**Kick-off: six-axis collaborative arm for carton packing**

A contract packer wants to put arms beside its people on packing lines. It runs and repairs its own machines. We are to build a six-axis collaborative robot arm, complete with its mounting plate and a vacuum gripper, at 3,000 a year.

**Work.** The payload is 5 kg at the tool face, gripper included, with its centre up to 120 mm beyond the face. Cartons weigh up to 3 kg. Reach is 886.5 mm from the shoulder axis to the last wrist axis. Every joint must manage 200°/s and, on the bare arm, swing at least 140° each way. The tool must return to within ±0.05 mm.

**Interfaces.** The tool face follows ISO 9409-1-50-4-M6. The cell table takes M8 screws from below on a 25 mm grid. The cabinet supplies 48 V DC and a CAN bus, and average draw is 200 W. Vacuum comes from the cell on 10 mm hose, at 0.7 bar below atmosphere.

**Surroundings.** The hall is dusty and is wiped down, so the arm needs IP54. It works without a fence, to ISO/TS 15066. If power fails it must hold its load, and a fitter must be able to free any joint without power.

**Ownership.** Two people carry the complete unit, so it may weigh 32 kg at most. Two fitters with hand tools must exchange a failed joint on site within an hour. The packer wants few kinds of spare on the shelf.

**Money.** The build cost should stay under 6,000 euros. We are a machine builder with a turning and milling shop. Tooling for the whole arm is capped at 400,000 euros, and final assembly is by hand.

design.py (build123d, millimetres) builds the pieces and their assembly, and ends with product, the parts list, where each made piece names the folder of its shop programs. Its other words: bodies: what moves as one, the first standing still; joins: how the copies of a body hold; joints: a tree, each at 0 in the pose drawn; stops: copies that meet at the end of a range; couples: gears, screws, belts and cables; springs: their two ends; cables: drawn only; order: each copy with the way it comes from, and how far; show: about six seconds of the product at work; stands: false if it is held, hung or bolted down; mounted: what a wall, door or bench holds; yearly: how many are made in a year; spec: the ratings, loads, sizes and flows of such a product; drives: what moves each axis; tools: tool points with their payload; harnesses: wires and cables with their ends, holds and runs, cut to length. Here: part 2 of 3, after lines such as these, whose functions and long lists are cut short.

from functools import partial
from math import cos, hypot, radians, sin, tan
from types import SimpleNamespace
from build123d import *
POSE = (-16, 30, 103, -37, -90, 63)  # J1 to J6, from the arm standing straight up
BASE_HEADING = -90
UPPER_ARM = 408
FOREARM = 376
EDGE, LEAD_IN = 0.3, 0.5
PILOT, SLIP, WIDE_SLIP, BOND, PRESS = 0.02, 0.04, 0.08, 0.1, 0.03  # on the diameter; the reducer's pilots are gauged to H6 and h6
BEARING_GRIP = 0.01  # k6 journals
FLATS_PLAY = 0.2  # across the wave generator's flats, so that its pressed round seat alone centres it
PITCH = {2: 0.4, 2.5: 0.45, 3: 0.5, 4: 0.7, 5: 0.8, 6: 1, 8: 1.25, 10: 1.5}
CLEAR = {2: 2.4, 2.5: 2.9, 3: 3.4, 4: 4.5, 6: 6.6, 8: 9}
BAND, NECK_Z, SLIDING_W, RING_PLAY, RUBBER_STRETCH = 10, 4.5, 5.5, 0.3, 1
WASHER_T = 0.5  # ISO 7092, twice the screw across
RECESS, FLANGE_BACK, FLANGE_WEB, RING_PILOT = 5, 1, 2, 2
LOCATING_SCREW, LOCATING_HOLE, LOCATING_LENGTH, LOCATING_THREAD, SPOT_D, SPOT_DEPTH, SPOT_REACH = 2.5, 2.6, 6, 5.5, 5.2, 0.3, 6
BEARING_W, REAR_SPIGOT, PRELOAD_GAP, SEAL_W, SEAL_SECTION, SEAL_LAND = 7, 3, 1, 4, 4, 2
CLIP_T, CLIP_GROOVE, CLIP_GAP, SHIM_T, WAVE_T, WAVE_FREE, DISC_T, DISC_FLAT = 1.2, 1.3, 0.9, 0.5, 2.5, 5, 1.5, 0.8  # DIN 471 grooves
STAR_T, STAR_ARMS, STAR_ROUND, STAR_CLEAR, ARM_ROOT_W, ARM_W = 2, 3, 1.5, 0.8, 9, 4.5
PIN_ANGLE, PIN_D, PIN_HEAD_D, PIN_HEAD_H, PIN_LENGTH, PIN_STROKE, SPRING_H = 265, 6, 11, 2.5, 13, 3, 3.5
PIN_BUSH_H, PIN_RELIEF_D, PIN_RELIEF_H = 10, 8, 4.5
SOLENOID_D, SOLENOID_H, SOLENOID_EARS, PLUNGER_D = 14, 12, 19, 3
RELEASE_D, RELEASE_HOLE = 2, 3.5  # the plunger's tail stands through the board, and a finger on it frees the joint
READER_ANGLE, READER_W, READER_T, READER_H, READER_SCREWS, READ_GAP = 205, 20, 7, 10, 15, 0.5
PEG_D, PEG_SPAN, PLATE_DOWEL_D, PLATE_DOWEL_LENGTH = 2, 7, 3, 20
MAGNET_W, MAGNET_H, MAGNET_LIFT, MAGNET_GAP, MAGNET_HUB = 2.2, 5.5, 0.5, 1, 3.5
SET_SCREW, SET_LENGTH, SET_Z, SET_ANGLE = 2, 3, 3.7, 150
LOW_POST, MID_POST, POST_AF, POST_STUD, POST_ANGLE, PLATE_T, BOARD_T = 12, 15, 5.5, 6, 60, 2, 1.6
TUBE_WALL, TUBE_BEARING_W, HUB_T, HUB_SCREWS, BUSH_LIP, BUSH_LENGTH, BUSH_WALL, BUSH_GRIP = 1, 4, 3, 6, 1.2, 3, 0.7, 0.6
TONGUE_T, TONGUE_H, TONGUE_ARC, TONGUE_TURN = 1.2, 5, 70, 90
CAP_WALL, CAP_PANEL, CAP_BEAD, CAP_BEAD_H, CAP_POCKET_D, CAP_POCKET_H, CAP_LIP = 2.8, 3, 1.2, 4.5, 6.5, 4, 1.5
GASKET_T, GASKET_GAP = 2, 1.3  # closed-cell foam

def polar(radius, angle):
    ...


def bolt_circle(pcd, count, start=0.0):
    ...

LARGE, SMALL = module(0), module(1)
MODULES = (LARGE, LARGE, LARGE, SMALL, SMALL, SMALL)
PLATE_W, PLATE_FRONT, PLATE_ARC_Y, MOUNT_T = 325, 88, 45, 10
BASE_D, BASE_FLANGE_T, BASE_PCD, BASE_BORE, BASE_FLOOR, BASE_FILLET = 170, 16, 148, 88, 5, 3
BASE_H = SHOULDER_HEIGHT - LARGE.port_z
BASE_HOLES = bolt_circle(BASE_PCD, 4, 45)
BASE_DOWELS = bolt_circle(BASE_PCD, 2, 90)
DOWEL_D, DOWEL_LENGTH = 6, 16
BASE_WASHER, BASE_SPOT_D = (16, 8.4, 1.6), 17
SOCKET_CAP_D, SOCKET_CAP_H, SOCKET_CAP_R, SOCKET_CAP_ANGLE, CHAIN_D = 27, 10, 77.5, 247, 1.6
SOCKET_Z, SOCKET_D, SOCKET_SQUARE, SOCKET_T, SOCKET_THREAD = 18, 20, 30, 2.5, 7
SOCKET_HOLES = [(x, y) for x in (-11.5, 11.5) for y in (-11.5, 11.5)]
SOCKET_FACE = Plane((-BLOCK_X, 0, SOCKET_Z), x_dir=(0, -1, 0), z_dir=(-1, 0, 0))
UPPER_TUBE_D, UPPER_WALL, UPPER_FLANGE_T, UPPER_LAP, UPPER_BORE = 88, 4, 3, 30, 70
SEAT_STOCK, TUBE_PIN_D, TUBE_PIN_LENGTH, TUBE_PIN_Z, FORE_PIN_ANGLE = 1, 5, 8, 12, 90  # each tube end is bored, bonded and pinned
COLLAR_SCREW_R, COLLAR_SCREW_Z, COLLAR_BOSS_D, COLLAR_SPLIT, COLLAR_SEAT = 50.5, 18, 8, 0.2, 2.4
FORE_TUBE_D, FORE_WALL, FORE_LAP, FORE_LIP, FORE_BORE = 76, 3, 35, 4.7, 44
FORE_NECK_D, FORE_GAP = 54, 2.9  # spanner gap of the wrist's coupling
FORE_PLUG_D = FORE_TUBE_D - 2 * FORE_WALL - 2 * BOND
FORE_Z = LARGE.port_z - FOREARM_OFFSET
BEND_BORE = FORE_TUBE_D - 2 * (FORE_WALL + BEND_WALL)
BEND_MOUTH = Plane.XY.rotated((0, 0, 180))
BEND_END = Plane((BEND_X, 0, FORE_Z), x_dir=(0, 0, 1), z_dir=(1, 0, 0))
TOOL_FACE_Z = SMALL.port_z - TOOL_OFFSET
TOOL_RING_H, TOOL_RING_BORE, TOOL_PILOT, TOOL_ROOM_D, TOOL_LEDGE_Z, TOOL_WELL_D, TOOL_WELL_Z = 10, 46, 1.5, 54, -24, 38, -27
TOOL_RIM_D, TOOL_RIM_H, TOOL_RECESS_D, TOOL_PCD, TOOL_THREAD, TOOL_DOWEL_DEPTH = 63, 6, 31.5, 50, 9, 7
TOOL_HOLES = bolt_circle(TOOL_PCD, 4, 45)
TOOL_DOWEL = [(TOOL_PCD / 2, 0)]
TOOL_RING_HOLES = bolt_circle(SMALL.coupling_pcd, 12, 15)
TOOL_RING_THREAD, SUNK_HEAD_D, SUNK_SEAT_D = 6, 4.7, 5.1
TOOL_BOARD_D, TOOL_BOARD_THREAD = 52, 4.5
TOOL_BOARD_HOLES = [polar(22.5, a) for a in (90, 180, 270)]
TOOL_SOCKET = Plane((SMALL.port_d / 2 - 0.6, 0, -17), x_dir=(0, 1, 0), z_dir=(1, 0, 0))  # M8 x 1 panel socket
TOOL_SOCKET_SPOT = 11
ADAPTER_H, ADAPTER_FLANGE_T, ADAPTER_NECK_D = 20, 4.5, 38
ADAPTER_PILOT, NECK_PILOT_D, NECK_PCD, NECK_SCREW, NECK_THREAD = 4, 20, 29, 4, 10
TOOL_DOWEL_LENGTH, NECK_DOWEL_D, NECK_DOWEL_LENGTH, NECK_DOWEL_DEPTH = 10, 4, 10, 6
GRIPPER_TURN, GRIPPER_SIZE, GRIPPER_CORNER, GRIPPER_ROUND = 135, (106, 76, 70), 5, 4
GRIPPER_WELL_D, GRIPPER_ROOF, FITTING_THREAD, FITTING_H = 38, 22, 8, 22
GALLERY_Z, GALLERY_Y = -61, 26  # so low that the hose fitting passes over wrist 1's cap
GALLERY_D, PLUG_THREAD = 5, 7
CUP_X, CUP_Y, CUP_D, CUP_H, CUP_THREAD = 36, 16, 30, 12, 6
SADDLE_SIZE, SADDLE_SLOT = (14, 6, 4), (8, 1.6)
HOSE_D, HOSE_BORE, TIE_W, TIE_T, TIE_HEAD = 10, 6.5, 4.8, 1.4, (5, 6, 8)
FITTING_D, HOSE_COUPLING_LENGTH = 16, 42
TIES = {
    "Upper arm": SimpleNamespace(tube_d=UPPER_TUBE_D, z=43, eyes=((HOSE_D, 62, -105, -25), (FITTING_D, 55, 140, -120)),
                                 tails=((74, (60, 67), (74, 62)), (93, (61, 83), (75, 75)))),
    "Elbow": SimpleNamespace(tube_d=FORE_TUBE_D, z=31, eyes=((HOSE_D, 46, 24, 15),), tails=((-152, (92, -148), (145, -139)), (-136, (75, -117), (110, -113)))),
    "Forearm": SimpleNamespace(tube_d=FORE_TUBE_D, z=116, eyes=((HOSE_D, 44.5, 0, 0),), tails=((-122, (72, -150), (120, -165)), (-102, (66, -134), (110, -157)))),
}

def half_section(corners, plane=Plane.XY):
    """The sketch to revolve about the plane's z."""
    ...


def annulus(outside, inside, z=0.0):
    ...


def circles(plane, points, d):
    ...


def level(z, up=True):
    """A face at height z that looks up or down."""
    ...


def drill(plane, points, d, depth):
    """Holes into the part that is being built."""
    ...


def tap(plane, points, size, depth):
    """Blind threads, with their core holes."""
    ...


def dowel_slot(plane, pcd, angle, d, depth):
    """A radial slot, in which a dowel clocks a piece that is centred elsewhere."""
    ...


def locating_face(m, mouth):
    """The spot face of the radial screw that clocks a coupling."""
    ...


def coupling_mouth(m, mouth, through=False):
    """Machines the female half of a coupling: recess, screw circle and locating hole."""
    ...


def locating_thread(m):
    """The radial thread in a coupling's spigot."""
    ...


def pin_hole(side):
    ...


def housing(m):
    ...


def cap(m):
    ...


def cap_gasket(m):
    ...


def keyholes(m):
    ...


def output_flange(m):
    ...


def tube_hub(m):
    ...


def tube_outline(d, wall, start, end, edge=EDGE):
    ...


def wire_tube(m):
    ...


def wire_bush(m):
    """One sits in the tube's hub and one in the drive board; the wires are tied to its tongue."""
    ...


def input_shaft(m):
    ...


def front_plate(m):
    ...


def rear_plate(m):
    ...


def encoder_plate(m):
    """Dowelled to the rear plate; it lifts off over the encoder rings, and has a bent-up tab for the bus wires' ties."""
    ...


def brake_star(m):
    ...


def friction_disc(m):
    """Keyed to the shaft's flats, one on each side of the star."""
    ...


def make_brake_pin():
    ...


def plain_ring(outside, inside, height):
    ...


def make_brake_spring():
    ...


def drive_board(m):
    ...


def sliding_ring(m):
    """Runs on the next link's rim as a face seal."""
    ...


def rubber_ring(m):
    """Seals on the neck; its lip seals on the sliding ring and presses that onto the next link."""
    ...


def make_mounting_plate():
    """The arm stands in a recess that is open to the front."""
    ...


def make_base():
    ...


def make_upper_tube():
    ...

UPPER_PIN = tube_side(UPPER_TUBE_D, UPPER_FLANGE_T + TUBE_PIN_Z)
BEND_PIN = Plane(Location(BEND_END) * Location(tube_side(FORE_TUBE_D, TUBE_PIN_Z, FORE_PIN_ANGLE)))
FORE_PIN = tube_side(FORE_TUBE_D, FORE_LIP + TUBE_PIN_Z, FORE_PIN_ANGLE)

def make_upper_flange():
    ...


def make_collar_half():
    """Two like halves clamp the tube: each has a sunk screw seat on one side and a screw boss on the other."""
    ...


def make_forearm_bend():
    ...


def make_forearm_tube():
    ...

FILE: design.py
def forearm_flange_outline():
    """A keyhole coupling like a module's, whose spanner gap lies under a rubber ring."""
    spigot, end, roof = SMALL.spigot_d - WIDE_SLIP, FORE_LIP + FORE_LAP, FLANGE_BACK + FORE_GAP
    return [(FORE_BORE, -RECESS, 1), (spigot, -RECESS, LEAD_IN), (spigot, FLANGE_BACK), (FORE_NECK_D, FLANGE_BACK), (FORE_NECK_D, roof),
            (SMALL.neck_d, roof), (SMALL.neck_d, FORE_LIP), (FORE_PLUG_D, FORE_LIP), (FORE_PLUG_D, end, LEAD_IN), (BEND_BORE, end, LEAD_IN),
            (BEND_BORE, roof + 6), (FORE_BORE, roof + 6, 1)]


def make_forearm_flange():
    with BuildPart() as part:
        revolve(half_section(forearm_flange_outline()), Axis.Z)
        extrude(keyholes(SMALL), amount=RECESS + FLANGE_BACK, dir=(0, 0, 1), mode=Mode.SUBTRACT)
        locating_thread(SMALL)
        pin_hole(FORE_PIN)
    return part.part


# ================================================================ tool end and gripper
def tool_ring_outline():
    back = -TOOL_RING_H - TOOL_PILOT
    return [(TOOL_RING_BORE, back, LEAD_IN), (TOOL_ROOM_D - SLIP, back, EDGE), (TOOL_ROOM_D - SLIP, -TOOL_RING_H), (SMALL.port_d, -TOOL_RING_H, EDGE),
            (SMALL.port_d, 0, EDGE), (SMALL.spigot_d, 0, EDGE), (SMALL.spigot_d, -RECESS), (TOOL_RING_BORE, -RECESS, LEAD_IN)]


def make_tool_ring():
    with BuildPart() as part:
        revolve(half_section(tool_ring_outline()), Axis.Z)
        coupling_mouth(SMALL, Plane.XY, through=True)
        with Locations(*[(x, y, -RECESS) for x, y in TOOL_RING_HOLES]):
            CounterSinkHole(CLEAR[2.5] / 2, SUNK_SEAT_D / 2, counter_sink_angle=90)
    return part.part


def tool_body_outline():
    shoulder = TOOL_FACE_Z + TOOL_RIM_H
    return [(0, shoulder), (TOOL_RECESS_D, shoulder), (TOOL_RECESS_D, TOOL_FACE_Z, LEAD_IN), (TOOL_RIM_D - 0.02, TOOL_FACE_Z, LEAD_IN),
            (TOOL_RIM_D - 0.02, shoulder), (SMALL.port_d, shoulder, 2), (SMALL.port_d, -TOOL_RING_H, EDGE), (TOOL_ROOM_D, -TOOL_RING_H, LEAD_IN),
            (TOOL_ROOM_D, TOOL_LEDGE_Z), (TOOL_WELL_D, TOOL_LEDGE_Z), (TOOL_WELL_D, TOOL_WELL_Z), (0, TOOL_WELL_Z)]


def make_tool_body():
    with BuildPart() as part:
        revolve(half_section(tool_body_outline()), Axis.Z)
        face, back = level(TOOL_FACE_Z, up=False), level(-TOOL_RING_H)
        tap(face, TOOL_HOLES, 6, TOOL_THREAD)
        drill(face, TOOL_DOWEL, DOWEL_D, TOOL_DOWEL_DEPTH)
        drill(face, TOOL_DOWEL, DOWEL_D - 0.2, TOOL_DOWEL_DEPTH + 1)
        tap(back, TOOL_RING_HOLES, 2.5, TOOL_RING_THREAD)
        drill(back, SMALL.coupling_holes, CLEAR[3], 2)  # room for the coupling screws' tips
        tap(level(TOOL_LEDGE_Z), TOOL_BOARD_HOLES, 2, TOOL_BOARD_THREAD)
        drill(TOOL_SOCKET.offset(1), [(0, 0)], TOOL_SOCKET_SPOT, 1)
        drill(TOOL_SOCKET, [(0, 0)], 8, 12)
    return part.part


def make_tool_board():
    with BuildPart() as part:
        extrude(annulus(TOOL_BOARD_D, 0), amount=BOARD_T)
        drill(level(BOARD_T), TOOL_BOARD_HOLES, 2.2, BOARD_T)
    return part.part


GRIPPER_HOLES = bolt_circle(NECK_PCD, 4, 45)
NECK_HOLES = bolt_circle(NECK_PCD, 4, GRIPPER_TURN + 45)
NECK_END = level(-ADAPTER_H, up=False)
NECK_DOWEL = [polar(NECK_PCD / 2, -GRIPPER_TURN - 90)]


def adapter_outline():
    pilot, spigot, end = TOOL_RECESS_D - SLIP, NECK_PILOT_D - SLIP, -ADAPTER_H - ADAPTER_PILOT
    return [(0, end), (spigot, end, LEAD_IN), (spigot, -ADAPTER_H), (ADAPTER_NECK_D, -ADAPTER_H, EDGE), (ADAPTER_NECK_D, -ADAPTER_FLANGE_T),
            (TOOL_RIM_D, -ADAPTER_FLANGE_T, LEAD_IN), (TOOL_RIM_D, 0, LEAD_IN), (pilot, 0), (pilot, ADAPTER_PILOT, LEAD_IN), (0, ADAPTER_PILOT)]


def make_gripper_adapter():
    """A thin flange for the ISO 9409-1-50-4-M6 face, and a slim neck that carries the block."""
    with BuildPart() as part:
        revolve(half_section(adapter_outline()), Axis.Z)
        drill(Plane.XY, TOOL_HOLES, CLEAR[6], ADAPTER_FLANGE_T)
        dowel_slot(Plane.XY, TOOL_PCD, 0, DOWEL_D, ADAPTER_FLANGE_T)
        tap(NECK_END, NECK_HOLES, NECK_SCREW, NECK_THREAD)
        drill(NECK_END, NECK_DOWEL, NECK_DOWEL_D, NECK_DOWEL_DEPTH + 1)
        drill(NECK_END, NECK_DOWEL, NECK_DOWEL_D - 0.2, NECK_DOWEL_DEPTH + 2)
    return part.part


CUPS = [(x, y) for x in (-CUP_X, CUP_X) for y in (-CUP_Y, CUP_Y)]
GRIPPER_END = Plane((-GRIPPER_SIZE[0] / 2, GALLERY_Y, GALLERY_Z), x_dir=(0, -1, 0), z_dir=(-1, 0, 0))
GRIPPER_BACK = Plane((0, GRIPPER_SIZE[1] / 2, GALLERY_Z), x_dir=(1, 0, 0), z_dir=(0, 1, 0))
GALLERY_MOUTHS = [(-CUP_X, 0), (CUP_X, 0)]
LONG_GALLERY, CROSS_GALLERY = GRIPPER_SIZE[0] / 2 + CUP_X + 4, GRIPPER_SIZE[1] / 2 + CUP_Y + 4


def make_gripper_block():
    """Drilled galleries lead from the hose fitting to four suction cups."""
    length, width, height = GRIPPER_SIZE
    with BuildPart() as part:
        with BuildSketch():
            RectangleRounded(length, width, GRIPPER_CORNER)
        extrude(amount=-height)
        fillet(part.edges().group_by(Axis.Z)[-1], GRIPPER_ROUND)
        sole = level(-height, up=False)
        drill(sole, [(0, 0)], GRIPPER_WELL_D, height - GRIPPER_ROOF)
        drill(Plane.XY, [(0, 0)], NECK_PILOT_D, ADAPTER_PILOT + 0.5)
        chamfer([*part.edges().group_by(Axis.Z)[0], *part.faces().sort_by(Axis.Z)[-1].inner_wires().edges()], LEAD_IN)
        dowel_slot(Plane.XY, NECK_PCD, 90, NECK_DOWEL_D, ADAPTER_PILOT + 0.5)
        drill(Plane.XY, GRIPPER_HOLES, CLEAR[NECK_SCREW], GRIPPER_ROOF)
        drill(sole, CUPS, 5, CUP_THREAD)
        drill(sole, CUPS, 5 - PITCH[5], height + GALLERY_Z)
        tap(GRIPPER_END, [(0, 0)], 10, FITTING_THREAD + 2)
        drill(GRIPPER_END, [(0, 0)], 10 - PITCH[10], LONG_GALLERY)
        drill(GRIPPER_BACK, GALLERY_MOUTHS, 6, PLUG_THREAD)
        drill(GRIPPER_BACK, GALLERY_MOUTHS, GALLERY_D, CROSS_GALLERY)
    return part.part


# ================================================================ bought pieces
def rigid_ring(m):
    with BuildPart() as part:
        revolve(half_section([(m.gear_d, m.ring_z), (m.ring_d - PILOT, m.ring_z, LEAD_IN), (m.ring_d - PILOT, m.race_z, EDGE), (m.gear_d, m.race_z, LEAD_IN)]), Axis.Z)
        drill(level(m.race_z), m.output_holes, CLEAR[m.reducer_screw], m.ring_w)
    return part.part


def flexspline(m):
    bore, start = m.gear_d - 1.8, m.ring_z + 0.5
    with BuildPart() as part:
        revolve(half_section([(bore, start), (m.gear_d - 0.2, start), (m.gear_d - 0.2, m.race_z), (bore + 0.8, m.race_z + 1), (bore + 0.8, m.front_z - 1.4),
                              (m.race_d + 2, m.front_z - 1.4), (m.race_d + 2, m.brim_z), (m.reducer_d - PILOT, m.brim_z), (m.reducer_d - PILOT, m.front_z, EDGE),
                              (m.race_d + 2, m.front_z), (m.race_d + 2, m.front_z - 1), (bore, m.front_z - 1)]), Axis.Z)
        drill(level(m.front_z), m.reducer_holes, CLEAR[m.reducer_screw], m.brim_t)
    return part.part


def wave_generator(m):  # the oval cam in its thin bearing
    with BuildPart() as part:
        with BuildSketch(Plane.XY.offset(m.ring_z + 1)):
            Ellipse(m.gear_d / 2 - 0.95, m.gear_d / 2 - 1.4)
            with BuildSketch(mode=Mode.SUBTRACT):
                Circle(m.nose_d / 2)
                Rectangle(m.shaft_d, m.nose_flats + FLATS_PLAY, mode=Mode.INTERSECT)
        extrude(amount=m.ring_w - 0.5)
    return part.part


def roller_track(m, play):
    """The crossed rollers' vee, which parts the two races."""
    middle, d = m.brim_z - m.race_w / 2, m.race_d + play
    return [(d, middle - 2 - play / 2), (d + 4 + play, middle), (d, middle + 2 + play / 2)]


def inner_race(m):
    """Its ground recess centres the reducer's rigid ring, and that the output flange."""
    lip = m.race_z - RING_PILOT
    with BuildPart() as part:
        revolve(half_section([(m.gear_d + 2, m.race_z), (m.ring_d, m.race_z), (m.ring_d, lip, EDGE), (m.race_d, lip, EDGE), *roller_track(m, 0),
                              (m.race_d, m.brim_z - 1), (m.gear_d + 2, m.brim_z - 1, LEAD_IN)]), Axis.Z)
        drill(level(m.race_z, up=False), m.output_holes, m.reducer_screw, 3 * m.reducer_screw)
    return part.part


def outer_race(m):
    with BuildPart() as part:
        revolve(half_section([(m.reducer_d - PILOT, m.race_z + 1, EDGE), (m.race_d + 0.1, m.race_z + 1), *roller_track(m, 0.1), (m.race_d + 0.1, m.brim_z),
                              (m.reducer_d - PILOT, m.brim_z, EDGE)]), Axis.Z)
        drill(level(m.brim_z), m.reducer_holes, CLEAR[m.reducer_screw], m.race_w)
    return part.part


def stator(m):
    bore, ends = m.rotor_d + 1, m.ledge_d - 2
    with BuildPart() as part:
        revolve(half_section([(bore, 0), (bore + 2, 0), (bore + 2, -m.winding, 1.2), (ends, -m.winding, 1.2), (ends, 0), (m.stator_d - BOND, 0),
                              (m.stator_d - BOND, m.stack, EDGE), (ends, m.stack), (ends, m.stack + m.winding, 1.2),
                              (bore + 2, m.stack + m.winding, 1.2), (bore + 2, m.stack), (bore, m.stack)]), Axis.Z)
    return part.part


def bearing_ring(bore, outside, width, inner):
    track = bore + 0.32 * (outside - bore)
    return plain_ring(track, bore, width) if inner else plain_ring(outside, track + 0.2, width)


def shaft_seal(m):
    lip, outside = m.shaft_d - 0.2, m.shaft_d + 2 * SEAL_SECTION + 0.25
    with BuildPart() as part:
        revolve(half_section([(lip, 0.8), (lip + 2.4, 0), (lip + 3, SEAL_W - 1.2), (outside - 2.4, SEAL_W - 1.2), (outside - 2.4, 0), (outside, 0),
                              (outside, SEAL_W, EDGE), (lip + 1.2, SEAL_W)]), Axis.Z)
    return part.part


def o_ring(bore, cord):
    with BuildPart() as part:
        Torus((bore + cord) / 2, cord / 2)
    return part.part


def pin_bush(m):
    outside = m.guide_d + 2 * BEARING_GRIP  # n6
    with BuildPart() as part:
        revolve(half_section(tube_outline(outside, (outside - PIN_D) / 2, 0, PIN_BUSH_H, 0.2)), Axis.Z)
    return part.part


def circlip(m):
    groove = m.clip_root_d / 2
    with BuildPart() as part:
        with BuildSketch():
            with Locations((-0.4, 0)):
                Circle(groove + 2.4)
            with Locations((groove + 1.8, 2.6), (groove + 1.8, -2.6)):
                Circle(2)
                Circle(0.9, mode=Mode.SUBTRACT)
            Circle(groove, mode=Mode.SUBTRACT)
            Rectangle(m.shaft_d, 1.6, align=(Align.MIN, Align.CENTER), mode=Mode.SUBTRACT)
        extrude(amount=CLIP_T)
    return part.part


def magnet_ring(outside, bore, nose=0):
    """The track on a hub with a set screw; a nose spaces it off a bearing's inner ring."""
    hub = bore + 2 * MAGNET_HUB
    foot = [(bore, -nose, EDGE), (bore + 1.5, -nose), (bore + 1.5, 0)] if nose else [(bore, 0, EDGE)]
    with BuildPart() as part:
        revolve(half_section([*foot, (outside, 0), (outside, MAGNET_W), (hub, MAGNET_W), (hub, MAGNET_H), (bore, MAGNET_H)]), Axis.Z)
        drill(Plane.YZ.offset(hub / 2), [(0, SET_Z)], SET_SCREW, MAGNET_HUB + 1)
    return part.part


def make_encoder_reader():
    """Two read heads, one above the other, on one foot with two locating pegs."""
    with BuildPart() as part:
        with BuildSketch():
            RectangleRounded(READER_T, READER_W, 2)
        extrude(amount=3)
        with BuildSketch():
            Rectangle(READER_T, READER_SCREWS - 5)
        extrude(amount=READER_H)
        extrude(circles(Plane.XY, [(0, s * PEG_SPAN / 2) for s in (1, -1)], PEG_D - SLIP), amount=LEAD_IN - PLATE_T)
        chamfer(part.edges().group_by(Axis.Z)[0], EDGE)
        drill(level(3), [(0, s * READER_SCREWS / 2) for s in (1, -1)], CLEAR[2], 3)
    return part.part


def make_solenoid():
    with BuildPart() as part:
        with BuildSketch():
            SlotCenterToCenter(SOLENOID_EARS, 5, rotation=90)
        extrude(amount=3)
        extrude(annulus(SOLENOID_D, 0), amount=SOLENOID_H)
        drill(level(SOLENOID_H - 1), [(0, 0)], 6.1, 5 + PIN_STROKE)
        drill(level(SOLENOID_H - 1), [(0, 0)], PLUNGER_D + 0.1, SOLENOID_H)
        drill(level(SOLENOID_H), [(0, 0)], RELEASE_D + 0.1, 1)
        drill(level(3), [(0, s * SOLENOID_EARS / 2) for s in (1, -1)], CLEAR[2], 3)
    return part.part


def make_solenoid_plunger():
    tip, seat = SPRING_H + PIN_HEAD_H - LOW_POST - PLATE_T, SOLENOID_H - 6 - PIN_STROKE
    tail = MID_POST + BOARD_T + 1
    with BuildPart() as part:
        revolve(half_section([(0, tip), (PLUNGER_D, tip, EDGE), (PLUNGER_D, seat), (6, seat), (6, seat + 5), (RELEASE_D, seat + 5),
                              (RELEASE_D, tail, EDGE), (0, tail)]), Axis.Z)
    return part.part


def hex_post(length):
    with BuildPart() as part:
        with BuildSketch():
            RegularPolygon(POST_AF / 2, 6, major_radius=False, rotation=30)
        extrude(amount=length)
        extrude(annulus(3, 0), amount=-POST_STUD)
        drill(level(length), [(0, 0)], 3, POST_STUD + 1)
    return part.part


HEADS = {  # across, high
    "ISO4762": {2: (3.8, 2), 2.5: (4.5, 2.5), 3: (5.5, 3), 4: (7, 4), 6: (10, 6), 8: (13, 8)},
    "ISO4017": {3: (5.5, 2), 4: (7, 2.8)},
    "ISO7045": {2: (4, 1.6), 3: (5.6, 2.4)},
    "TAPPING": {2.9: (5.6, 2.2)},
}


def screw(standard, size, length):
    across, high = HEADS[standard][size]
    with BuildPart() as part:
        with BuildSketch():
            RegularPolygon(across / 2, 6, major_radius=False) if standard == "ISO4017" else Circle(across / 2)
        extrude(amount=high)
        extrude(annulus(size, 0), amount=-length)
        if standard != "ISO4017":
            chamfer(part.edges().sort_by(Axis.Z)[-1], size / 10 if standard == "ISO4762" else high / 2)
            with BuildSketch(level(high)):
                if standard == "ISO4762":
                    RegularPolygon(0.4 * size, 6, major_radius=False)
                else:
                    with PolarLocations(0, 2, angular_range=180):
                        Rectangle(size, size / 4)
            extrude(amount=-0.55 * high, mode=Mode.SUBTRACT)
    return part.part


def coupling_screw(size, length):
    """A hexagon screw with its captive washer, whose underside is the origin."""
    with BuildPart() as part:
        with Locations((0, 0, WASHER_T)):
            add(screw("ISO4017", size, length))
        extrude(annulus(2 * size, 0), amount=WASHER_T)
    return part.part


def dowel_pin(d, length):
    with BuildPart() as part:
        revolve(half_section([(0, 0), (d, 0, d / 10), (d, length, d / 10), (0, length)]), Axis.Z)
    return part.part


def make_sunk_screw():
    with BuildPart() as part:
        revolve(half_section([(0, 0), (SUNK_HEAD_D, 0), (2.5, (2.5 - SUNK_HEAD_D) / 2), (2.5, -10, EDGE), (0, -10)]), Axis.Z)
        with BuildSketch():
            with PolarLocations(0, 2, angular_range=180):
                Rectangle(2.6, 0.6)
        extrude(amount=-0.8, mode=Mode.SUBTRACT)
    return part.part


def set_screw(size, length):
    with BuildPart() as part:
        revolve(half_section([(0, 0), (size, 0), (size, -length, size / 8), (0, -length)]), Axis.Z)
        with BuildSketch():
            RegularPolygon(size / 4, 6, major_radius=False)
        extrude(amount=-size / 2, mode=Mode.SUBTRACT)
    return part.part


def make_base_socket():
    with BuildPart() as part:
        with BuildSketch():
            RectangleRounded(SOCKET_SQUARE, SOCKET_SQUARE, 3)
        extrude(amount=SOCKET_T)
        revolve(half_section([(0, -12), (SOCKET_D - 0.5, -12, 1), (SOCKET_D - 0.5, 0), (24, 0), (24, 15, LEAD_IN), (20, 15), (20, 4), (0, 4)]), Axis.Z)
        drill(level(SOCKET_T), SOCKET_HOLES, CLEAR[3], SOCKET_T)
    return part.part


def make_base_plug():
    with BuildPart() as part:
        revolve(half_section([(0, 15), (24, 15), (24, 6), (28, 6, 1), (28, 21, 1), (24, 21), (22, 46), (24, 46, 1), (24, 56, 2), (14, 56), (13, 68), (0, 68)]), Axis.Z)
        drill(level(21), bolt_circle(35, 8), 9, 15)
        with BuildSketch(Plane.XZ):  # the cable clamp's ears and screws
            with Locations((0, 51)):
                SlotOverall(33, 8)
        extrude(amount=3, both=True)
        extrude(circles(Plane.XZ, [(-13, 51), (13, 51)], 5), amount=-5.5)
        with Locations((-14, 5.5, 51), (14, 5.5, 51)):
            Box(5, 2, 0.8, mode=Mode.SUBTRACT)
    return part.part


def make_socket_cap():
    """The base socket's fluted cap, with the rivet of its bead chain."""
    top = SOCKET_CAP_H
    with BuildPart() as part:
        revolve(half_section([(0, top - 1.5), (24, top - 1.5), (24, 0), (SOCKET_CAP_D, 0, EDGE), (SOCKET_CAP_D, top, 1), (3, top), (3, top + 2),
                              (6, top + 2), (6, top + 4, 1), (0, top + 4)]), Axis.Z)
        drill(level(top), bolt_circle(SOCKET_CAP_D + 3, 12), 4, top)
    return part.part


def make_tool_socket():
    with BuildPart() as part:
        revolve(half_section([(0, -6), (8, -6, LEAD_IN), (8, 0), (10, 0), (10, 2), (8, 2), (8, 9, LEAD_IN), (6, 9), (6, 3), (0, 3)]), Axis.Z)
    return part.part


def make_dust_cap():
    with BuildPart() as part:
        revolve(half_section([(0, 9), (8, 9), (8, 3), (10.5, 3, LEAD_IN), (10.5, 13, LEAD_IN), (0, 13)]), Axis.Z)
        drill(level(13), bolt_circle(10.8, 20), 0.9, 10)
    return part.part


def make_suction_cup():
    with BuildPart() as part:
        revolve(half_section([(2.5, -5), (5, -5), (5, 0), (10, 0), (10, CUP_H / 2), (CUP_D, CUP_H - 0.6), (CUP_D, CUP_H), (CUP_D - 3, CUP_H),
                              (2.5, CUP_H / 2 + 1)]), Axis.Z)
    return part.part


def make_hose_fitting():
    with BuildPart() as part:
        with BuildSketch():
            RegularPolygon(8.5, 6, major_radius=False)
        extrude(amount=8)
        revolve(half_section([(0, -FITTING_THREAD), (10, -FITTING_THREAD, LEAD_IN), (10, 0), (FITTING_D, 0), (FITTING_D, FITTING_H, 1), (0, FITTING_H)]), Axis.Z)
        drill(level(FITTING_H), [(0, 0)], HOSE_BORE, FITTING_H + FITTING_THREAD)
    return part.part


def make_tie_saddle():
    with BuildPart() as part:
        Box(*SADDLE_SIZE, align=(Align.CENTER, Align.CENTER, Align.MIN))
        with Locations((0, 0, SADDLE_SIZE[2] / 2)):
            Box(SADDLE_SLOT[0], SADDLE_SIZE[1], SADDLE_SLOT[1], mode=Mode.SUBTRACT)
    return part.part


def hose_eye(eye):
    _, radius, angle, twist = eye
    return Rot(0, 0, angle) * Pos(radius, 0, 0) * Rot(twist, 0, 0)


def cable_tie(tie):
    """Two ties locked head to tail: a loop round the tube, an eye for the hose, two heads and two untrimmed tails; one solid."""
    r = tie.tube_d / 2
    with BuildPart() as part:
        with BuildSketch():
            Circle(r + TIE_T)
            for _, radius, angle, _ in tie.eyes:
                Rectangle(radius, 2 * TIE_T, rotation=angle, align=(Align.MIN, Align.CENTER))
            for angle, middle, tip in tie.tails:
                with BuildLine(mode=Mode.PRIVATE) as tail:
                    ThreePointArc(polar(r + TIE_HEAD[0] / 2, angle), polar(*middle), polar(*tip))
                SlotArc(tail.edge(), TIE_T)
            Circle(r, mode=Mode.SUBTRACT)
        extrude(amount=TIE_W / 2, both=True)
        with Locations(*[Rot(0, 0, angle) * Pos(r + TIE_T / 2, 0, 0) for angle, _, _ in tie.tails]):
            Box(*TIE_HEAD, align=(Align.MIN, Align.CENTER, Align.CENTER))
        for eye in tie.eyes:
            with Locations(hose_eye(eye)):
                Cylinder(eye[0] / 2 + TIE_T, TIE_W)
                Cylinder(eye[0] / 2, 2 * TIE_W, mode=Mode.SUBTRACT)
    return part.part


# ================================================================ the chain of frames
def turn(angle):
    return Rot(0, 0, angle)


def at(z):
    return Pos(0, 0, z)


FLIP = Rot(180, 0, 0)
LARGE_PORT, SMALL_PORT = Location(LARGE.port), Location(SMALL.port)
BASE = at(MOUNT_T) * turn(BASE_HEADING)
OUT1 = BASE * at(BASE_H)
HOUSING1 = OUT1 * turn(POSE[0])
OUT2 = HOUSING1 * LARGE_PORT
HOUSING2 = OUT2 * turn(-POSE[1])
HOUSING3 = HOUSING2 * Pos(UPPER_ARM, 0, 0) * turn(180)
OUT3 = HOUSING3 * turn(-POSE[2])
BEND = OUT3 * Location(BEND_MOUTH).inverse()
HOUSING4 = BEND * Pos(FOREARM, 0, FORE_Z + SMALL.port_z) * Rot(0, 180, 0)
OUT4 = HOUSING4 * turn(POSE[3])
HOUSING5 = OUT4 * SMALL_PORT.inverse()
OUT5 = HOUSING5 * turn(POSE[4])
HOUSING6 = OUT5 * SMALL_PORT.inverse()
TOOL = HOUSING6 * turn(POSE[5])
OUT6 = TOOL * turn(180)  # the locating screw lies across from the tool socket
TOOL_FACE = TOOL * at(TOOL_FACE_Z)
GRIPPER = TOOL_FACE * at(-ADAPTER_H) * turn(GRIPPER_TURN)
HOUSINGS = (HOUSING1, HOUSING2, HOUSING3, HOUSING4, HOUSING5, HOUSING6)
OUTPUTS = (OUT1, OUT2, OUT3, OUT4, OUT5, OUT6)
SENSE = (1, -1, -1, 1, 1, 1)
AXES = ("base", "shoulder", "elbow", "wrist 1", "wrist 2", "wrist 3")
LINKS = ("foot", "shoulder link", "upper arm", "forearm", "wrist 1 link", "wrist 2 link", "tool")
HOUSING_LINKS = [LINKS[k] for k in (1, 2, 2, 3, 4, 5)]
OUTPUT_LINKS = [LINKS[k] for k in (0, 1, 3, 4, 5, 6)]
FORE_START, FORE_END = BEND * Location(BEND_END), HOUSING4 * SMALL_PORT
COUPLINGS = [*zip(MODULES, OUTPUTS, OUTPUT_LINKS), (SMALL, FORE_END, "forearm")]  # the six outputs, and the forearm's end


def point(frame, x=0.0, y=0.0, z=0.0):
    return [round(v, 3) for v in (frame * Pos(x, y, z)).position]


def way(frame, x=0.0, y=0.0, z=0.0):
    return [round(v, 6) for v in ((frame * Pos(x, y, z)).position - frame.position).normalized()]


def spots(frame, points, z=0.0, up=True):
    return [frame * Pos(x, y, z) * (Location() if up else FLIP) for x, y in points]


# ================================================================ parts list and order of assembly
ORANGE, BLACK_PAINT, BLACK_ANODISED = "#f47b20 paint", "black paint", "black anodised"
WROUGHT, DIE_CAST, GRAVITY_CAST, ACETAL, NITRILE = "aluminium 6061-T6", "aluminium A380", "aluminium A356", "acetal (POM)", "rubber NBR"
pieces, builders, places, joins = {}, {}, {}, []
bodies = {link: [] for link in LINKS}


def made(name, builder, material, finish, **more):
    pieces[name], builders[name] = {"folder": name.lower().replace(" ", "_"), "material": material, "finish": finish, **more}, builder
    return name


def bought(name, builder, article, **more):
    pieces[name], builders[name] = {"bought": article, **more}, builder
    return name


def thread(male, d, start, end, xy=(0, 0), pitch=None):
    return {"male": male, "d": d, "pitch": pitch or PITCH[d], "from": [*xy, start], "to": [*xy, end]}


def fastener(size, length, standard="ISO4762"):
    # Threads in metal take medium thread-locker, which also seals the grease room and the vacuum galleries; no join names it
    kind = {"ISO4762": "Socket screw", "ISO7045": "Pan screw", "TAPPING": "Collar screw"}[standard]
    sizes = f"{'M' * (standard != 'TAPPING')}{size}x{length}"
    finish = "blackened steel" if standard == "ISO4762" else "zinc steel"
    return bought(f"{kind} {sizes}", partial(screw, standard, size, length), f"{standard} {sizes}", finish=finish)


def dowel(name, d, length, **more):
    return bought(name, partial(dowel_pin, d, length), f"ISO2338 {d}x{length}", **more)


def post(length):
    return bought(f"Post M3x{length}", partial(hex_post, length), f"hexagon spacer M3 x {length}, male-female", material="brass", finish="nickel",
                  threads=[thread(True, 3, 0, -POST_STUD), thread(False, 3, length, length - POST_STUD - 1)])


def put(name, body, frames):
    """Places copies of a piece on a body, and gives their names."""
    frames = frames if isinstance(frames, list) else [frames]
    names = [f"{name}-{len(places.get(name, [])) + k + 1}" for k in range(len(frames))]
    places.setdefault(name, []).extend(frames)
    bodies.setdefault(body, []).extend(names)
    return names


def join(firsts, second, how):
    joins.extend([first, second[0], how] for first in firsts)
    return firsts


def step(names, frame, side, travel, **more):
    """Brings copies in along the frame's z, from above (1) or below (-1)."""
    return {"put": names, "from": way(frame, z=side), "travel": travel, **more}

def build_module(k):
    """Places the pieces of one joint module and lists the steps that build it on the bench."""
    m, frame, out, link, out_link = MODULES[k], HOUSINGS[k], OUTPUTS[k], HOUSING_LINKS[k], OUTPUT_LINKS[k]
    rotor, brake, large, j = f"{AXES[k]} rotor", f"{AXES[k]} brake pin", m is LARGE, SimpleNamespace()

    def own(name, builder, material, finish, **more):
        return made(f"{m.name} {name}", partial(builder, m), material, finish, **more)

    def unit(name, builder, article, grams=None, **more):
        weight = {"grams": grams[not large]} if grams else {}
        return bought(f"{m.name} {name}", builder, article, **weight, **more)

    def bearing(name, article, sizes, z, inner_body, outer_body, **more):
        return [put(unit(f"{name} {side} ring", partial(bearing_ring, *sizes, side == "inner"), article, **more), body, frame * at(z))[0]
                for side, body in (("inner", inner_body), ("outer", outer_body))]

    def front(names, travel=m.seat_z + 25):
        return step(names, frame, -1, travel)

    def back(names, travel=m.top_z - m.deck_z + 15):
        return step(names, frame, 1, travel)

    def encoder_ring(name, kind, material, bore, z, body, nose=0):
        """Pushed against its shoulder and locked by a set screw, so that it comes off again."""
        place = frame * at(z + nose) * turn(SET_ANGLE)
        seat = place * Pos(bore / 2 + SET_LENGTH, 0, SET_Z) * Rot(0, 90, 0)
        tapped = {"male": False, "d": SET_SCREW, "pitch": PITCH[SET_SCREW], "from": [bore / 2 + MAGNET_HUB, 0, SET_Z], "to": [bore / 2, 0, SET_Z]}
        ring = unit(f"{name} encoder ring", partial(magnet_ring, m.magnet_d, bore, nose), f"{kind} magnetic encoder ring {bore:.0f} x {m.magnet_d} on a hub",
                    material=material, finish="dark grey plastic", threads=[tapped])
        lock = bought("Encoder set screw", partial(set_screw, SET_SCREW, SET_LENGTH), f"ISO4026 M{SET_SCREW}x{SET_LENGTH}")
        return [back(put(ring, body, place)), step(put(lock, body, seat), seat, 1, 8)]

    steel = dict(material="steel", finish="steel")
    springy = dict(material="spring steel", finish="blackened steel", flexible=True)
    gear = f"strain wave reducer, hat type, size {m.reducer}, {m.ratio}:1 at the rigid ring, peak {m.peak} N m"
    rollers = f"crossed roller bearing with lip seal, {m.gear_d + 2} x {m.reducer_d} x {m.race_w + 1 + RING_PILOT}, bolted races, centring recess {m.ring_d} H6"
    motor = f"frameless servo motor {m.stator_d} x {m.stack}, 48 V {m.motor_watts} W, {m.motor_amps} A"
    shaft_bearing = ("bearing", f"BEARING {m.bearing}", (m.shaft_d, m.bearing_d, BEARING_W))

    # motor and input shaft
    j.housing = put(own("housing", housing, DIE_CAST, ORANGE), link, frame)
    j.stator = put(unit("stator", partial(stator, m), motor, (900, 190), material="steel", finish="copper"), link, frame * at(m.stack_z))
    j.shaft = put(own("input shaft", input_shaft, "alloy steel 42CrMo4", "steel"), rotor, frame)
    j.rotor = put(unit("rotor", partial(plain_ring, m.rotor_d, m.collar_d, m.stack), motor, (270, 40), **steel), rotor, frame * at(m.stack_z))
    plate = put(own("front plate", front_plate, WROUGHT, "aluminium"), link, frame)
    seal = put(unit("shaft seal", partial(shaft_seal, m), f"radial shaft seal {m.shaft_d} x {m.shaft_d + 2 * SEAL_SECTION} x {SEAL_W}",
                    material=NITRILE, finish="black rubber"), link, frame * at(m.seal_z))
    front_bearing = bearing(*shaft_bearing, m.front_bearing_z, rotor, link)
    rear_bearing = bearing(*shaft_bearing, m.rear_bearing_z, rotor, link)
    preload = put(unit("preload spring", partial(plain_ring, m.bearing_d - 0.4, m.bearing_d - 5, PRELOAD_GAP),
                       f"wave spring washer for a {m.bearing_d} bore, 2 high when free", **springy), link, frame * at(m.rear_bearing_z + BEARING_W))
    j.rear = put(own("rear plate", rear_plate, WROUGHT, "aluminium"), link, frame)
    rear_screws = put(fastener(m.reducer_screw, m.rear_length), link, spots(frame, m.rear_holes, m.rear_top))

    # reducer and output; a film of sealant lies on their bolted faces and under the tube hub
    flex = put(unit("flexspline", partial(flexspline, m), gear, (120, 40), **steel), link, frame)
    j.cam = put(unit("wave generator", partial(wave_generator, m), gear, (170, 30), **steel), rotor, frame)
    j.ring = put(unit("rigid ring", partial(rigid_ring, m), gear, (190, 45), **steel), out_link, out)
    taps = [thread(False, m.reducer_screw, m.race_z, m.race_z + 3 * m.reducer_screw, xy) for xy in m.output_holes]
    races = put(unit("output bearing inner ring", partial(inner_race, m), rollers, (440, 105), threads=taps, **steel), out_link, out)
    races += put(unit("output bearing outer ring", partial(outer_race, m), rollers, (520, 160), **steel), link, frame)
    gear_screws = put(fastener(m.reducer_screw, m.reducer_length), link, spots(frame, m.reducer_holes, m.race_z + 1, up=False))
    oring = put(unit("O-ring", partial(o_ring, *m.oring), "ORING {}x{}".format(*m.oring)), out_link, out * at(m.ring_z - 0.4 * m.oring[1]))
    j.flange = put(own("output flange", output_flange, WROUGHT, BLACK_ANODISED), out_link, out)
    flange_screws = put(fastener(m.reducer_screw, m.output_length), out_link, spots(out, m.output_holes, m.output_sink - RECESS, up=False))
    j.rubber = put(own("rubber ring", rubber_ring, NITRILE, "black rubber"), link, frame * at(SLIDING_W))
    sliding = put(own("sliding ring", sliding_ring, ACETAL, "black plastic"), link, frame)

    pin_frame = frame * Pos(*m.pin_at) * turn(PIN_ANGLE)
    guide = []
    if m.guide_d > PIN_D:
        bush = bought("Brake pin bush", partial(pin_bush, m), f"hardened bush DIN 179 {PIN_D} x {m.guide_d} x {PIN_BUSH_H}", **steel)
        guide = [back(join(put(bush, link, pin_frame * at(m.rear_top - PIN_BUSH_H)), j.rear, "press"))]
    j.spring = put(made("Brake spring", make_brake_spring, "spring steel", "steel"), link, pin_frame * at(m.rear_top))
    j.pin = put(made("Brake pin", make_brake_pin, "alloy steel 42CrMo4", "steel"), brake, pin_frame * at(m.rear_top + SPRING_H))
    clips = put(unit("circlip", partial(circlip, m), f"circlip DIN 471 {m.shaft_d} x {CLIP_T}", **springy), rotor, [frame * at(m.clip_z), frame * at(m.top_clip_z)])
    shim = put(unit("brake shim", partial(plain_ring, m.shim_d, m.shaft_d + 0.1, SHIM_T), f"shim ring DIN 988 {m.shaft_d} x {m.shim_d} x {SHIM_T}", **steel),
               rotor, frame * at(m.clip_z + CLIP_T))
    j.wave = put(unit("brake wave washer", partial(plain_ring, m.shaft_d + 7, m.shaft_d + 0.4, WAVE_T),
                      f"wave spring for a {m.shaft_d} shaft, {WAVE_FREE} high when free, {m.brake_force} N at {WAVE_T}", **steel),
                 rotor, frame * at(m.disc_z - WAVE_T))
    j.discs = put(own("friction disc", friction_disc, "sintered bronze", "bronze"), rotor, [frame * at(m.disc_z), frame * at(m.star_z + STAR_T)])
    j.star = put(own("brake star", brake_star, "steel C45", "blackened steel"), f"{AXES[k]} brake star", frame * at(m.star_z) * turn(PIN_ANGLE + 180 / STAR_ARMS))
    magnet = "shielded push solenoid 12 V, held at 1 W, with a through plunger, stroke 3, 1.5 N at its start on a 1 A pulse"
    j.solenoid = put(bought("Brake solenoid", make_solenoid, magnet, grams=12, **steel), link, pin_frame * at(m.plate_top))
    j.plunger = put(bought("Solenoid plunger", make_solenoid_plunger, magnet, grams=2, **steel), brake, pin_frame * at(m.plate_top))

    # wire tube, encoders and board
    hub = put(own("tube hub", tube_hub, WROUGHT, "aluminium"), out_link, out)
    j.tube = put(own("wire tube", wire_tube, WROUGHT, "aluminium"), out_link, out)
    hub_screws = put(fastener(2, 6, "ISO7045"), out_link, spots(out, m.hub_holes, -RECESS, up=False))
    j.hub_mouth, j.board_mouth = out * at(-RECESS) * FLIP, frame * at(m.board_z + BOARD_T) * turn(TONGUE_TURN)
    j.hub_bush = put(own("wire bush", wire_bush, "TPU", "white plastic"), out_link, j.hub_mouth)
    j.board_bush = put(f"{m.name} wire bush", link, j.board_mouth)
    steady = bearing("tube bearing", f"ball bearing {m.tube_bearing} 2RS, {m.tube_d} x {m.tube_bearing_d} x {TUBE_BEARING_W}",
                     (m.tube_d, m.tube_bearing_d, TUBE_BEARING_W), m.shaft_top - TUBE_BEARING_W, out_link, rotor, **steel)
    j.posts = [put(post(length), link, spots(frame, m.post_holes, z))
               for length, z in ((LOW_POST, m.rear_top), (MID_POST, m.plate_top), (m.cap_post, m.board_z + BOARD_T))]
    j.plate = put(own("encoder plate", encoder_plate, "aluminium 5052-H32", "aluminium"), link, frame * at(m.plate_z))
    dowels = put(dowel("Encoder dowel", PLATE_DOWEL_D, PLATE_DOWEL_LENGTH), link, spots(frame, m.dowel_holes, m.plate_top + EDGE - PLATE_DOWEL_LENGTH))
    motor_ring = encoder_ring("motor", "incremental", "steel", m.magnet_seat_d, m.magnet_z, rotor)
    output_ring = encoder_ring("output", "absolute", "aluminium", m.tube_d + PILOT, m.shaft_top, out_link, MAGNET_GAP)
    j.reader = put(bought("Encoder reader", make_encoder_reader, "twin magnetic encoder read head 5 V, incremental and 20-bit absolute, with leads",
                          grams=4, material="PBT", finish="green plastic"), link, frame * turn(READER_ANGLE) * Pos(m.reader_r, 0, m.plate_top))
    small_screws = put(fastener(2, 5), link, spots(frame, m.solenoid_holes + m.reader_holes, m.plate_top + 3))
    j.board = put(own("drive board", drive_board, "FR4", "green"), link, frame * at(m.board_z))
    gasket = put(own("cap gasket", cap_gasket, "foam", "black rubber"), link, frame * Location(m.rim.offset((GASKET_GAP - GASKET_T) / 2)))
    j.cap = put(own("cap", cap, "PC-ABS", "black plastic"), link, frame)
    cap_screws = put(fastener(3, 8), link, spots(frame, m.post_holes, m.top_z - CAP_POCKET_H))

    for pair in ((j.stator, j.housing), (j.rotor + steady[1:], j.shaft), (j.tube, hub), (rear_bearing[1:], j.rear)):
        join(*pair, "glue")
    for pair in ((j.cam, j.shaft), (seal, plate), (j.hub_bush + steady[:1], j.tube), (j.board_bush, j.board), (dowels, j.rear),
                 (front_bearing[:1] + rear_bearing[:1], j.shaft), (j.rubber, j.housing)):
        join(*pair, "press")  # the rubber ring is stretched on
    join(clips, j.shaft, "snap")
    spindle, tube = f"{AXES[k]} spindle", f"{AXES[k]} wire tube"
    j.group = {"group": AXES[k], "steps": [
        {"put": j.housing}, front(j.stator, m.deck_z),
        {"group": spindle, "steps": [{"put": j.shaft}, back(j.rotor, m.deck_z), front(front_bearing), back(rear_bearing), front(plate), front(seal)]},
        front([f"@{spindle}"], m.top_z), front(flex), front(races), front(gear_screws), back(preload), back(j.rear), back(rear_screws),
        front(j.cam), front(j.ring), front(oring), front(j.flange), front(flange_screws), *guide, back(dowels), back(j.spring), back(j.pin),
        back(clips[:1]), back(shim), back(j.wave), back(j.discs[:1]), back(j.star), back(j.discs[1:]), back(clips[1:]),
        {"group": tube, "steps": [{"put": hub}, back(j.tube, 20)]}, front([f"@{tube}"], m.top_z), front(hub_screws),
        back(steady), *motor_ring, *output_ring, back(j.posts[0]), back(j.plate), back(j.solenoid + j.plunger), back(j.reader), back(small_screws),
        back(j.posts[1]), back(j.board), front(j.hub_bush), back(j.board_bush), back(j.posts[2]), front(sliding)]}
    j.closing = [back(gasket), back(j.cap), back(cap_screws, 20)]
    return j


def coupling_screws(k):
    """The hexagon screws that stand in the female half of coupling k."""
    m, out, link = COUPLINGS[k]
    size, length = m.coupling_screw, m.coupling_length
    name = bought(f"Coupling screw M{size}x{length}", partial(coupling_screw, size, length), f"hexagon screw with captive washer ISO 10644 M{size} x {length}, 10.9",
                  material="steel", finish="blackened steel", threads=[thread(True, size, 0, WASHER_T - length)])
    return step(put(name, link, spots(out, m.coupling_holes, FLANGE_BACK)), out, 1, 25)


def locating_screw(m, mouth, link):
    seat = mouth * Location(locating_face(m, Plane.XY))
    return step(put(fastener(LOCATING_SCREW, LOCATING_LENGTH), link, seat), seat, 1, 12)


def couple(k, group, side):
    """Enters the screw heads in the keyholes, twists, clocks and tightens, and seals; side 1 if the flange comes to the screws."""
    # The screws stand slack for the twist. With the sliding ring lifted into the rubber ring's empty seat, an open spanner tightens them through the gap:
    # M4 to 3 N m (4 kN each; the coupling holds 360 N m), M3 to 1.3 N m (2.2 kN; 100 N m). Their one step stands for both
    m, out, link = COUPLINGS[k]
    twist = {"at": point(out), "axis": way(out, z=1), "angle": -side * m.twist}
    band = JOINTS[k].rubber if k < len(JOINTS) else fore_ring  # waits on the barrel, and is stretched open into its seat
    return [step([f"@{group}"], out, side, 40, turn=twist), locating_screw(m, out, link), {"put": band, "in_place": "opened"}]


def tube_pin(frame, side, link, plug):
    """Clocks and locks a bonded tube end while the glue is wet; it is driven flush and painted over."""
    seat = frame * Location(side)
    pin = dowel("Tube pin", TUBE_PIN_D, TUBE_PIN_LENGTH, finish=ORANGE)
    return step(join(put(pin, link, seat * at(-TUBE_PIN_LENGTH)), plug, "press"), seat, 1, 15)


def tie_saddle(frame, link, on):
    """Bonds a saddle for the bus wires' ties onto a piece."""
    saddle = bought("Tie saddle", make_tie_saddle, "bond-on cable tie saddle {} x {} x {}".format(*SADDLE_SIZE), material="PA6", finish="white plastic")
    return join(put(saddle, link, frame), on, "glue")


def on_bore(frame, bore, z):
    """A saddle's place on the wall of a bore, lengthwise."""
    return frame * Pos(-((bore / 2) ** 2 - (SADDLE_SIZE[1] / 2) ** 2) ** 0.5, 0, z) * Rot(0, 90, 0)


JOINTS = [build_module(k) for k in range(6)]
J1, J2, J3, J4, J5, J6 = JOINTS

# plate and base
SOCKET = BASE * Location(SOCKET_FACE)
mounting_plate = put(made("Mounting plate", make_mounting_plate, WROUGHT, BLACK_ANODISED), "foot", Location())
base = put(made("Base", make_base, GRAVITY_CAST, BLACK_PAINT), "foot", BASE)
base_socket = put(bought("Base socket", make_base_socket, "circular flange socket, shell 20, 4 poles 25 A, IP67, with leads", grams=35, material="zinc",
                         finish="chrome", threads=[thread(True, 24, 15, 5, pitch=1.5)]), "foot", SOCKET)
base_plug = put(bought("Base plug", make_base_plug, "circular cable plug, shell 20, 4 poles 25 A, IP67", grams=70, material="zinc", finish="chrome",
                       threads=[thread(False, 24, 6, 15, pitch=1.5)]), "foot", SOCKET)
SOCKET_CAP = BASE * Pos(*polar(SOCKET_CAP_R, SOCKET_CAP_ANGLE), BASE_FLANGE_T)
socket_cap = join(put(bought("Socket cap", make_socket_cap, "dust cap for a shell 20 socket, on a bead chain", material="zinc", finish="chrome"), "foot", SOCKET_CAP),
                  base, "rests")
BASE_SADDLE = BASE * turn(120) * Pos(28, 0, BASE_FLOOR) * turn(90)
base_saddle = tie_saddle(BASE_SADDLE, "foot", base)
order = [
    {"put": mounting_plate},
    step(join(put(dowel("Dowel", DOWEL_D, DOWEL_LENGTH), "foot", spots(BASE, BASE_DOWELS, -DOWEL_LENGTH / 2)), mounting_plate, "press"), BASE, 1, 20),
    step(base, BASE, 1, 30),
    step(put(bought("Washer M8", partial(plain_ring, *BASE_WASHER), "ISO7089 M8"), "foot", spots(BASE, BASE_HOLES, BASE_FLANGE_T - BASE_WASHER[2])), BASE, 1, 60),
    step(put(fastener(8, 25), "foot", spots(BASE, BASE_HOLES, BASE_FLANGE_T)), BASE, 1, 60),
    step(base_socket, SOCKET, 1, 25), step(put(fastener(3, 8, "ISO7045"), "foot", spots(SOCKET, SOCKET_HOLES, SOCKET_T)), SOCKET, 1, 25),
    step(base_saddle, BASE, 1, 60), coupling_screws(0), J1.group, *couple(0, AXES[0], 1), coupling_screws(1), J2.group, *couple(1, AXES[1], 1),
]

# upper arm
UPPER_ENDS = [HOUSING2 * LARGE_PORT, HOUSING3 * LARGE_PORT]
upper_tube = put(made("Upper tube", make_upper_tube, WROUGHT, ORANGE), "upper arm", UPPER_ENDS[0] * at(UPPER_FLANGE_T))
upper_flanges = join(put(made("Upper flange", make_upper_flange, WROUGHT, "aluminium"), "upper arm", UPPER_ENDS), upper_tube, "glue")
UPPER_SADDLE = on_bore(UPPER_ENDS[1], UPPER_BORE, 24)
upper_saddle = tie_saddle(UPPER_SADDLE, "upper arm", upper_flanges[1:])
order += [{"group": "upper tube", "steps": [{"put": upper_tube}, *[step([f], end, -1, 50) for f, end in zip(upper_flanges, UPPER_ENDS)],
                                            *[tube_pin(end, UPPER_PIN, "upper arm", [f]) for f, end in zip(upper_flanges, UPPER_ENDS)],
                                            step(upper_saddle, UPPER_ENDS[1], -1, 50)]},
          step(["@upper tube"], UPPER_ENDS[0], 1, 30)]
for end, before in zip(UPPER_ENDS, ([], [J3.group, step([f"@{AXES[2]}"], UPPER_ENDS[1], -1, 30)])):
    order += [*before, locating_screw(LARGE, end, "upper arm")]
    for side in (1, -1):
        group = spots(end, [xy for xy in LARGE.coupling_holes if side * xy[1] > 0], UPPER_FLANGE_T)
        order.append({"put": put(fastener(4, 16), "upper arm", group), "path": [[20 * v for v in way(end, z=1)], [150 * v for v in way(end, y=side)]]})
    halves = [end, end * turn(180)]
    seats = [half * Pos(COLLAR_SCREW_R, COLLAR_SPLIT + COLLAR_SEAT, COLLAR_SCREW_Z) * Rot(-90, 0, 0) for half in halves]
    collar = join(put(made("Collar half", make_collar_half, "PC-ABS", "black plastic"), "upper arm", halves), upper_tube, "clamp")
    order += [step([half], seat, 1, 70) for half, seat in zip(collar, seats)]
    order += [step(put(fastener(2.9, 9.5, "TAPPING"), "upper arm", seat), seat, 1, 50) for seat in seats]

# forearm and wrist
fore_tube = put(made("Forearm tube", make_forearm_tube, WROUGHT, ORANGE), "forearm", FORE_START)
bend = join(put(made("Forearm bend", make_forearm_bend, GRAVITY_CAST, ORANGE), "forearm", BEND), fore_tube, "glue")
fore_flange = join(put(made("Forearm flange", make_forearm_flange, WROUGHT, BLACK_ANODISED), "forearm", FORE_END), fore_tube, "glue")
fore_ring = join(put("Small rubber ring", "forearm", FORE_END * at(FORE_LIP - BAND + SLIDING_W)), fore_flange, "press")  # stretched on
BEND_SADDLE = on_bore(FORE_START, BEND_BORE, 8)
bend_saddle = tie_saddle(BEND_SADDLE, "forearm", bend)
J4.group["steps"].append(coupling_screws(6))
J5.group["steps"].append(coupling_screws(3))
J6.group["steps"].append(coupling_screws(4))
order += [{"group": "bend", "steps": [{"put": bend}, step(bend_saddle, FORE_START, 1, 50), coupling_screws(2), step(fore_tube, FORE_START, 1, 50),
                                      step(fore_flange, FORE_END, -1, 50), tube_pin(BEND, BEND_PIN, "forearm", bend),
                                      tube_pin(FORE_END, FORE_PIN, "forearm", fore_flange)]}, *couple(2, "bend", -1),
          J4.group, *couple(6, AXES[3], -1), J5.group, *couple(3, AXES[4], -1), J6.group, *couple(4, AXES[5], -1)]

# tool end
TOOL_PORT = TOOL * Location(TOOL_SOCKET)
tool_body = put(made("Tool body", make_tool_body, WROUGHT, BLACK_ANODISED), "tool", TOOL)
tool_ring = put(made("Tool ring", make_tool_ring, WROUGHT, BLACK_ANODISED), "tool", OUT6)
tool_board = put(made("Tool board", make_tool_board, "FR4", "green"), "tool", TOOL * at(TOOL_LEDGE_Z))
tool_socket = put(bought("Tool socket", make_tool_socket, "M8 panel socket, 8 poles 1.5 A, with leads", grams=5, material="brass", finish="nickel",
                         threads=[thread(True, 8, 0, -6, pitch=1), thread(True, 8, 9, 2, pitch=1)]), "tool", TOOL_PORT)
dust_cap = put(bought("Dust cap", make_dust_cap, "knurled dust cap M8 x 1", material="aluminium", finish="aluminium",
                      threads=[thread(False, 8, 3, 9, pitch=1)]), "tool", TOOL_PORT)
SUNK_SCREW = bought("Countersunk screw M2.5x10", make_sunk_screw, "countersunk cross-head screw ISO 7046 M2.5 x 10", material="stainless steel",
                    finish="stainless steel", threads=[thread(True, 2.5, -1.1, -10)])
order += [{"group": "tool end", "steps": [
    {"put": tool_body}, step(tool_board, OUT6, 1, 30),
    step(put(fastener(2, 5, "ISO7045"), "tool", spots(TOOL, TOOL_BOARD_HOLES, TOOL_LEDGE_Z + BOARD_T)), OUT6, 1, 30),
    step(tool_socket, TOOL_PORT, 1, 20), step(dust_cap, TOOL_PORT, 1, 20), step(tool_ring, OUT6, 1, 20),
    step(put(SUNK_SCREW, "tool", spots(OUT6, TOOL_RING_HOLES, -RECESS - 0.2)), OUT6, 1, 25), coupling_screws(5)]}, *couple(5, "tool end", -1)]
order += [closing for joint in JOINTS for closing in joint.closing]

# gripper
FITTING, SOLE, BACK = GRIPPER * Location(GRIPPER_END), GRIPPER * at(-GRIPPER_SIZE[2]), GRIPPER * Location(GRIPPER_BACK)
adapter = put(made("Gripper adapter", make_gripper_adapter, WROUGHT, BLACK_ANODISED), "tool", TOOL_FACE)
gripper = put(made("Gripper block", make_gripper_block, WROUGHT, BLACK_ANODISED), "tool", GRIPPER)
tool_dowel = put(dowel("Tool dowel", DOWEL_D, TOOL_DOWEL_LENGTH), "tool", spots(TOOL_FACE, TOOL_DOWEL, TOOL_RIM_H - TOOL_DOWEL_LENGTH))
gripper_dowel = put(dowel("Gripper dowel", NECK_DOWEL_D, NECK_DOWEL_LENGTH), "tool", spots(TOOL_FACE * Location(NECK_END), NECK_DOWEL, -NECK_DOWEL_DEPTH))
fitting = put(bought("Hose fitting", make_hose_fitting, "rotary push-in fitting M10 for 10 mm hose", grams=22, material="brass", finish="nickel",
                     threads=[thread(True, 10, 0, -FITTING_THREAD)]), "tool", FITTING)
CUP = bought("Suction cup", make_suction_cup, f"flat suction cup {CUP_D} with M5 nipple", grams=5, material=NITRILE, finish="black rubber",
             threads=[thread(True, 5, 0, -5)])
order += [
    step(join(tool_dowel, tool_body, "press"), TOOL_FACE, -1, 20), step(adapter, TOOL_FACE, -1, 30),
    step(put(fastener(6, 12), "tool", spots(TOOL_FACE, TOOL_HOLES, -ADAPTER_FLANGE_T, up=False)), TOOL_FACE, -1, 40),
    step(join(gripper_dowel, adapter, "press"), TOOL_FACE, -1, 20), step(gripper, GRIPPER, -1, 20),
    step(put(fastener(NECK_SCREW, 30), "tool", spots(GRIPPER, GRIPPER_HOLES, -GRIPPER_ROOF, up=False)), GRIPPER, -1, 90),
    step(put(bought("Gallery plug", partial(set_screw, 6, 5), "ISO4026 M6x5"), "tool", spots(BACK, GALLERY_MOUTHS)), BACK, 1, 15),
    step(put(CUP, "tool", spots(SOLE, CUPS, up=False)), SOLE, -1, 15), step(fitting, FITTING, 1, 15), step(base_plug, SOCKET, 1, 20),
    step(socket_cap, BASE, 1, 10),
]

# hose ties
ties, EYES = [], {}
for (name, tie), start, tube, link in zip(TIES.items(), (UPPER_ENDS[0], FORE_START, FORE_START), (upper_tube, fore_tube, fore_tube), ("upper arm", "forearm", "forearm")):
    pair = bought(f"{name} cable tie", partial(cable_tie, tie), f"pair of cable ties {TIE_W} x 250", material="PA6", finish="white plastic", flexible=True)
    ties += join(put(pair, link, start * at(tie.z)), tube, "tie")
    EYES[name] = [start * at(tie.z) * hose_eye(eye) for eye in tie.eyes]
HOSE_COUPLING = EYES["Upper arm"][1] * at(-HOSE_COUPLING_LENGTH / 2)  # under the upper arm, where the cell's vacuum line plugs in
COUPLING = bought("Hose coupling", partial(plain_ring, FITTING_D, HOSE_BORE, HOSE_COUPLING_LENGTH), f"straight push-in coupling for {HOSE_D} mm hose",
                  grams=12, material=ACETAL, finish="black plastic")
hose_coupling = join(put(COUPLING, "upper arm", HOSE_COUPLING), ties, "tie")
order += [{"put": ties, "in_place": "tied"}, step(hose_coupling, HOSE_COUPLING, -1, 30)]


# ================================================================ wiring
# 48 V: from the control cabinet through the base socket: 4 A on average, 16 A without end, where the cabinet's slow breaker trips, and 42 A for seconds.
#   The rail runs with the CAN pair from board to board: base, J1 ... J6, tool board, which ends the bus with 120 ohms.
#   Where the wires get thinner they start from a fused feed (J8): 8 A on the elbow's board for the wrist, 1.5 A on wrist 3's for the tool.
# Stop, category 1: the drives slow the arm, and 0.5 s after the button the cabinet's two contactors change the rail over from the supply to the braking resistor.
#   That pulls the rail under 36 V, whatever the motors feed back. Each board's converter stops there: gate drivers and brake coil go dead, and the springs lift the pins.
# On each drive board: 12 V 0.5 A (gate drivers, brake), 5 V 0.1 A (encoders), 3.3 V (controller, CAN).
#   Motor: three half bridges, terminal J5, motor leads. Brake: switch Q7, plug J6, brake leads.
#   Motor and output encoders: plug J7, encoder leads. Bus: J1 and J3 to the side port, J2 or J8 and J4 to the wire tube.
#   Base and wrist 3 keep their turn in flash; one that wakes more than 30 degrees from its stored angle stays braked until it is zeroed again.
# 24 V 0.8 A: from the tool board's converter and 1 A fuse, with four digital and two analogue lines, to the tool socket.
# Vacuum: from the cell's pump and valve to the coupling on the upper arm, and through hose, rotary fitting and galleries to the four cups.
BREAKER, WRIST_FUSE, TOOL_FUSE, BRAKE_AMPS = 16, 8, 1.5, 0.29
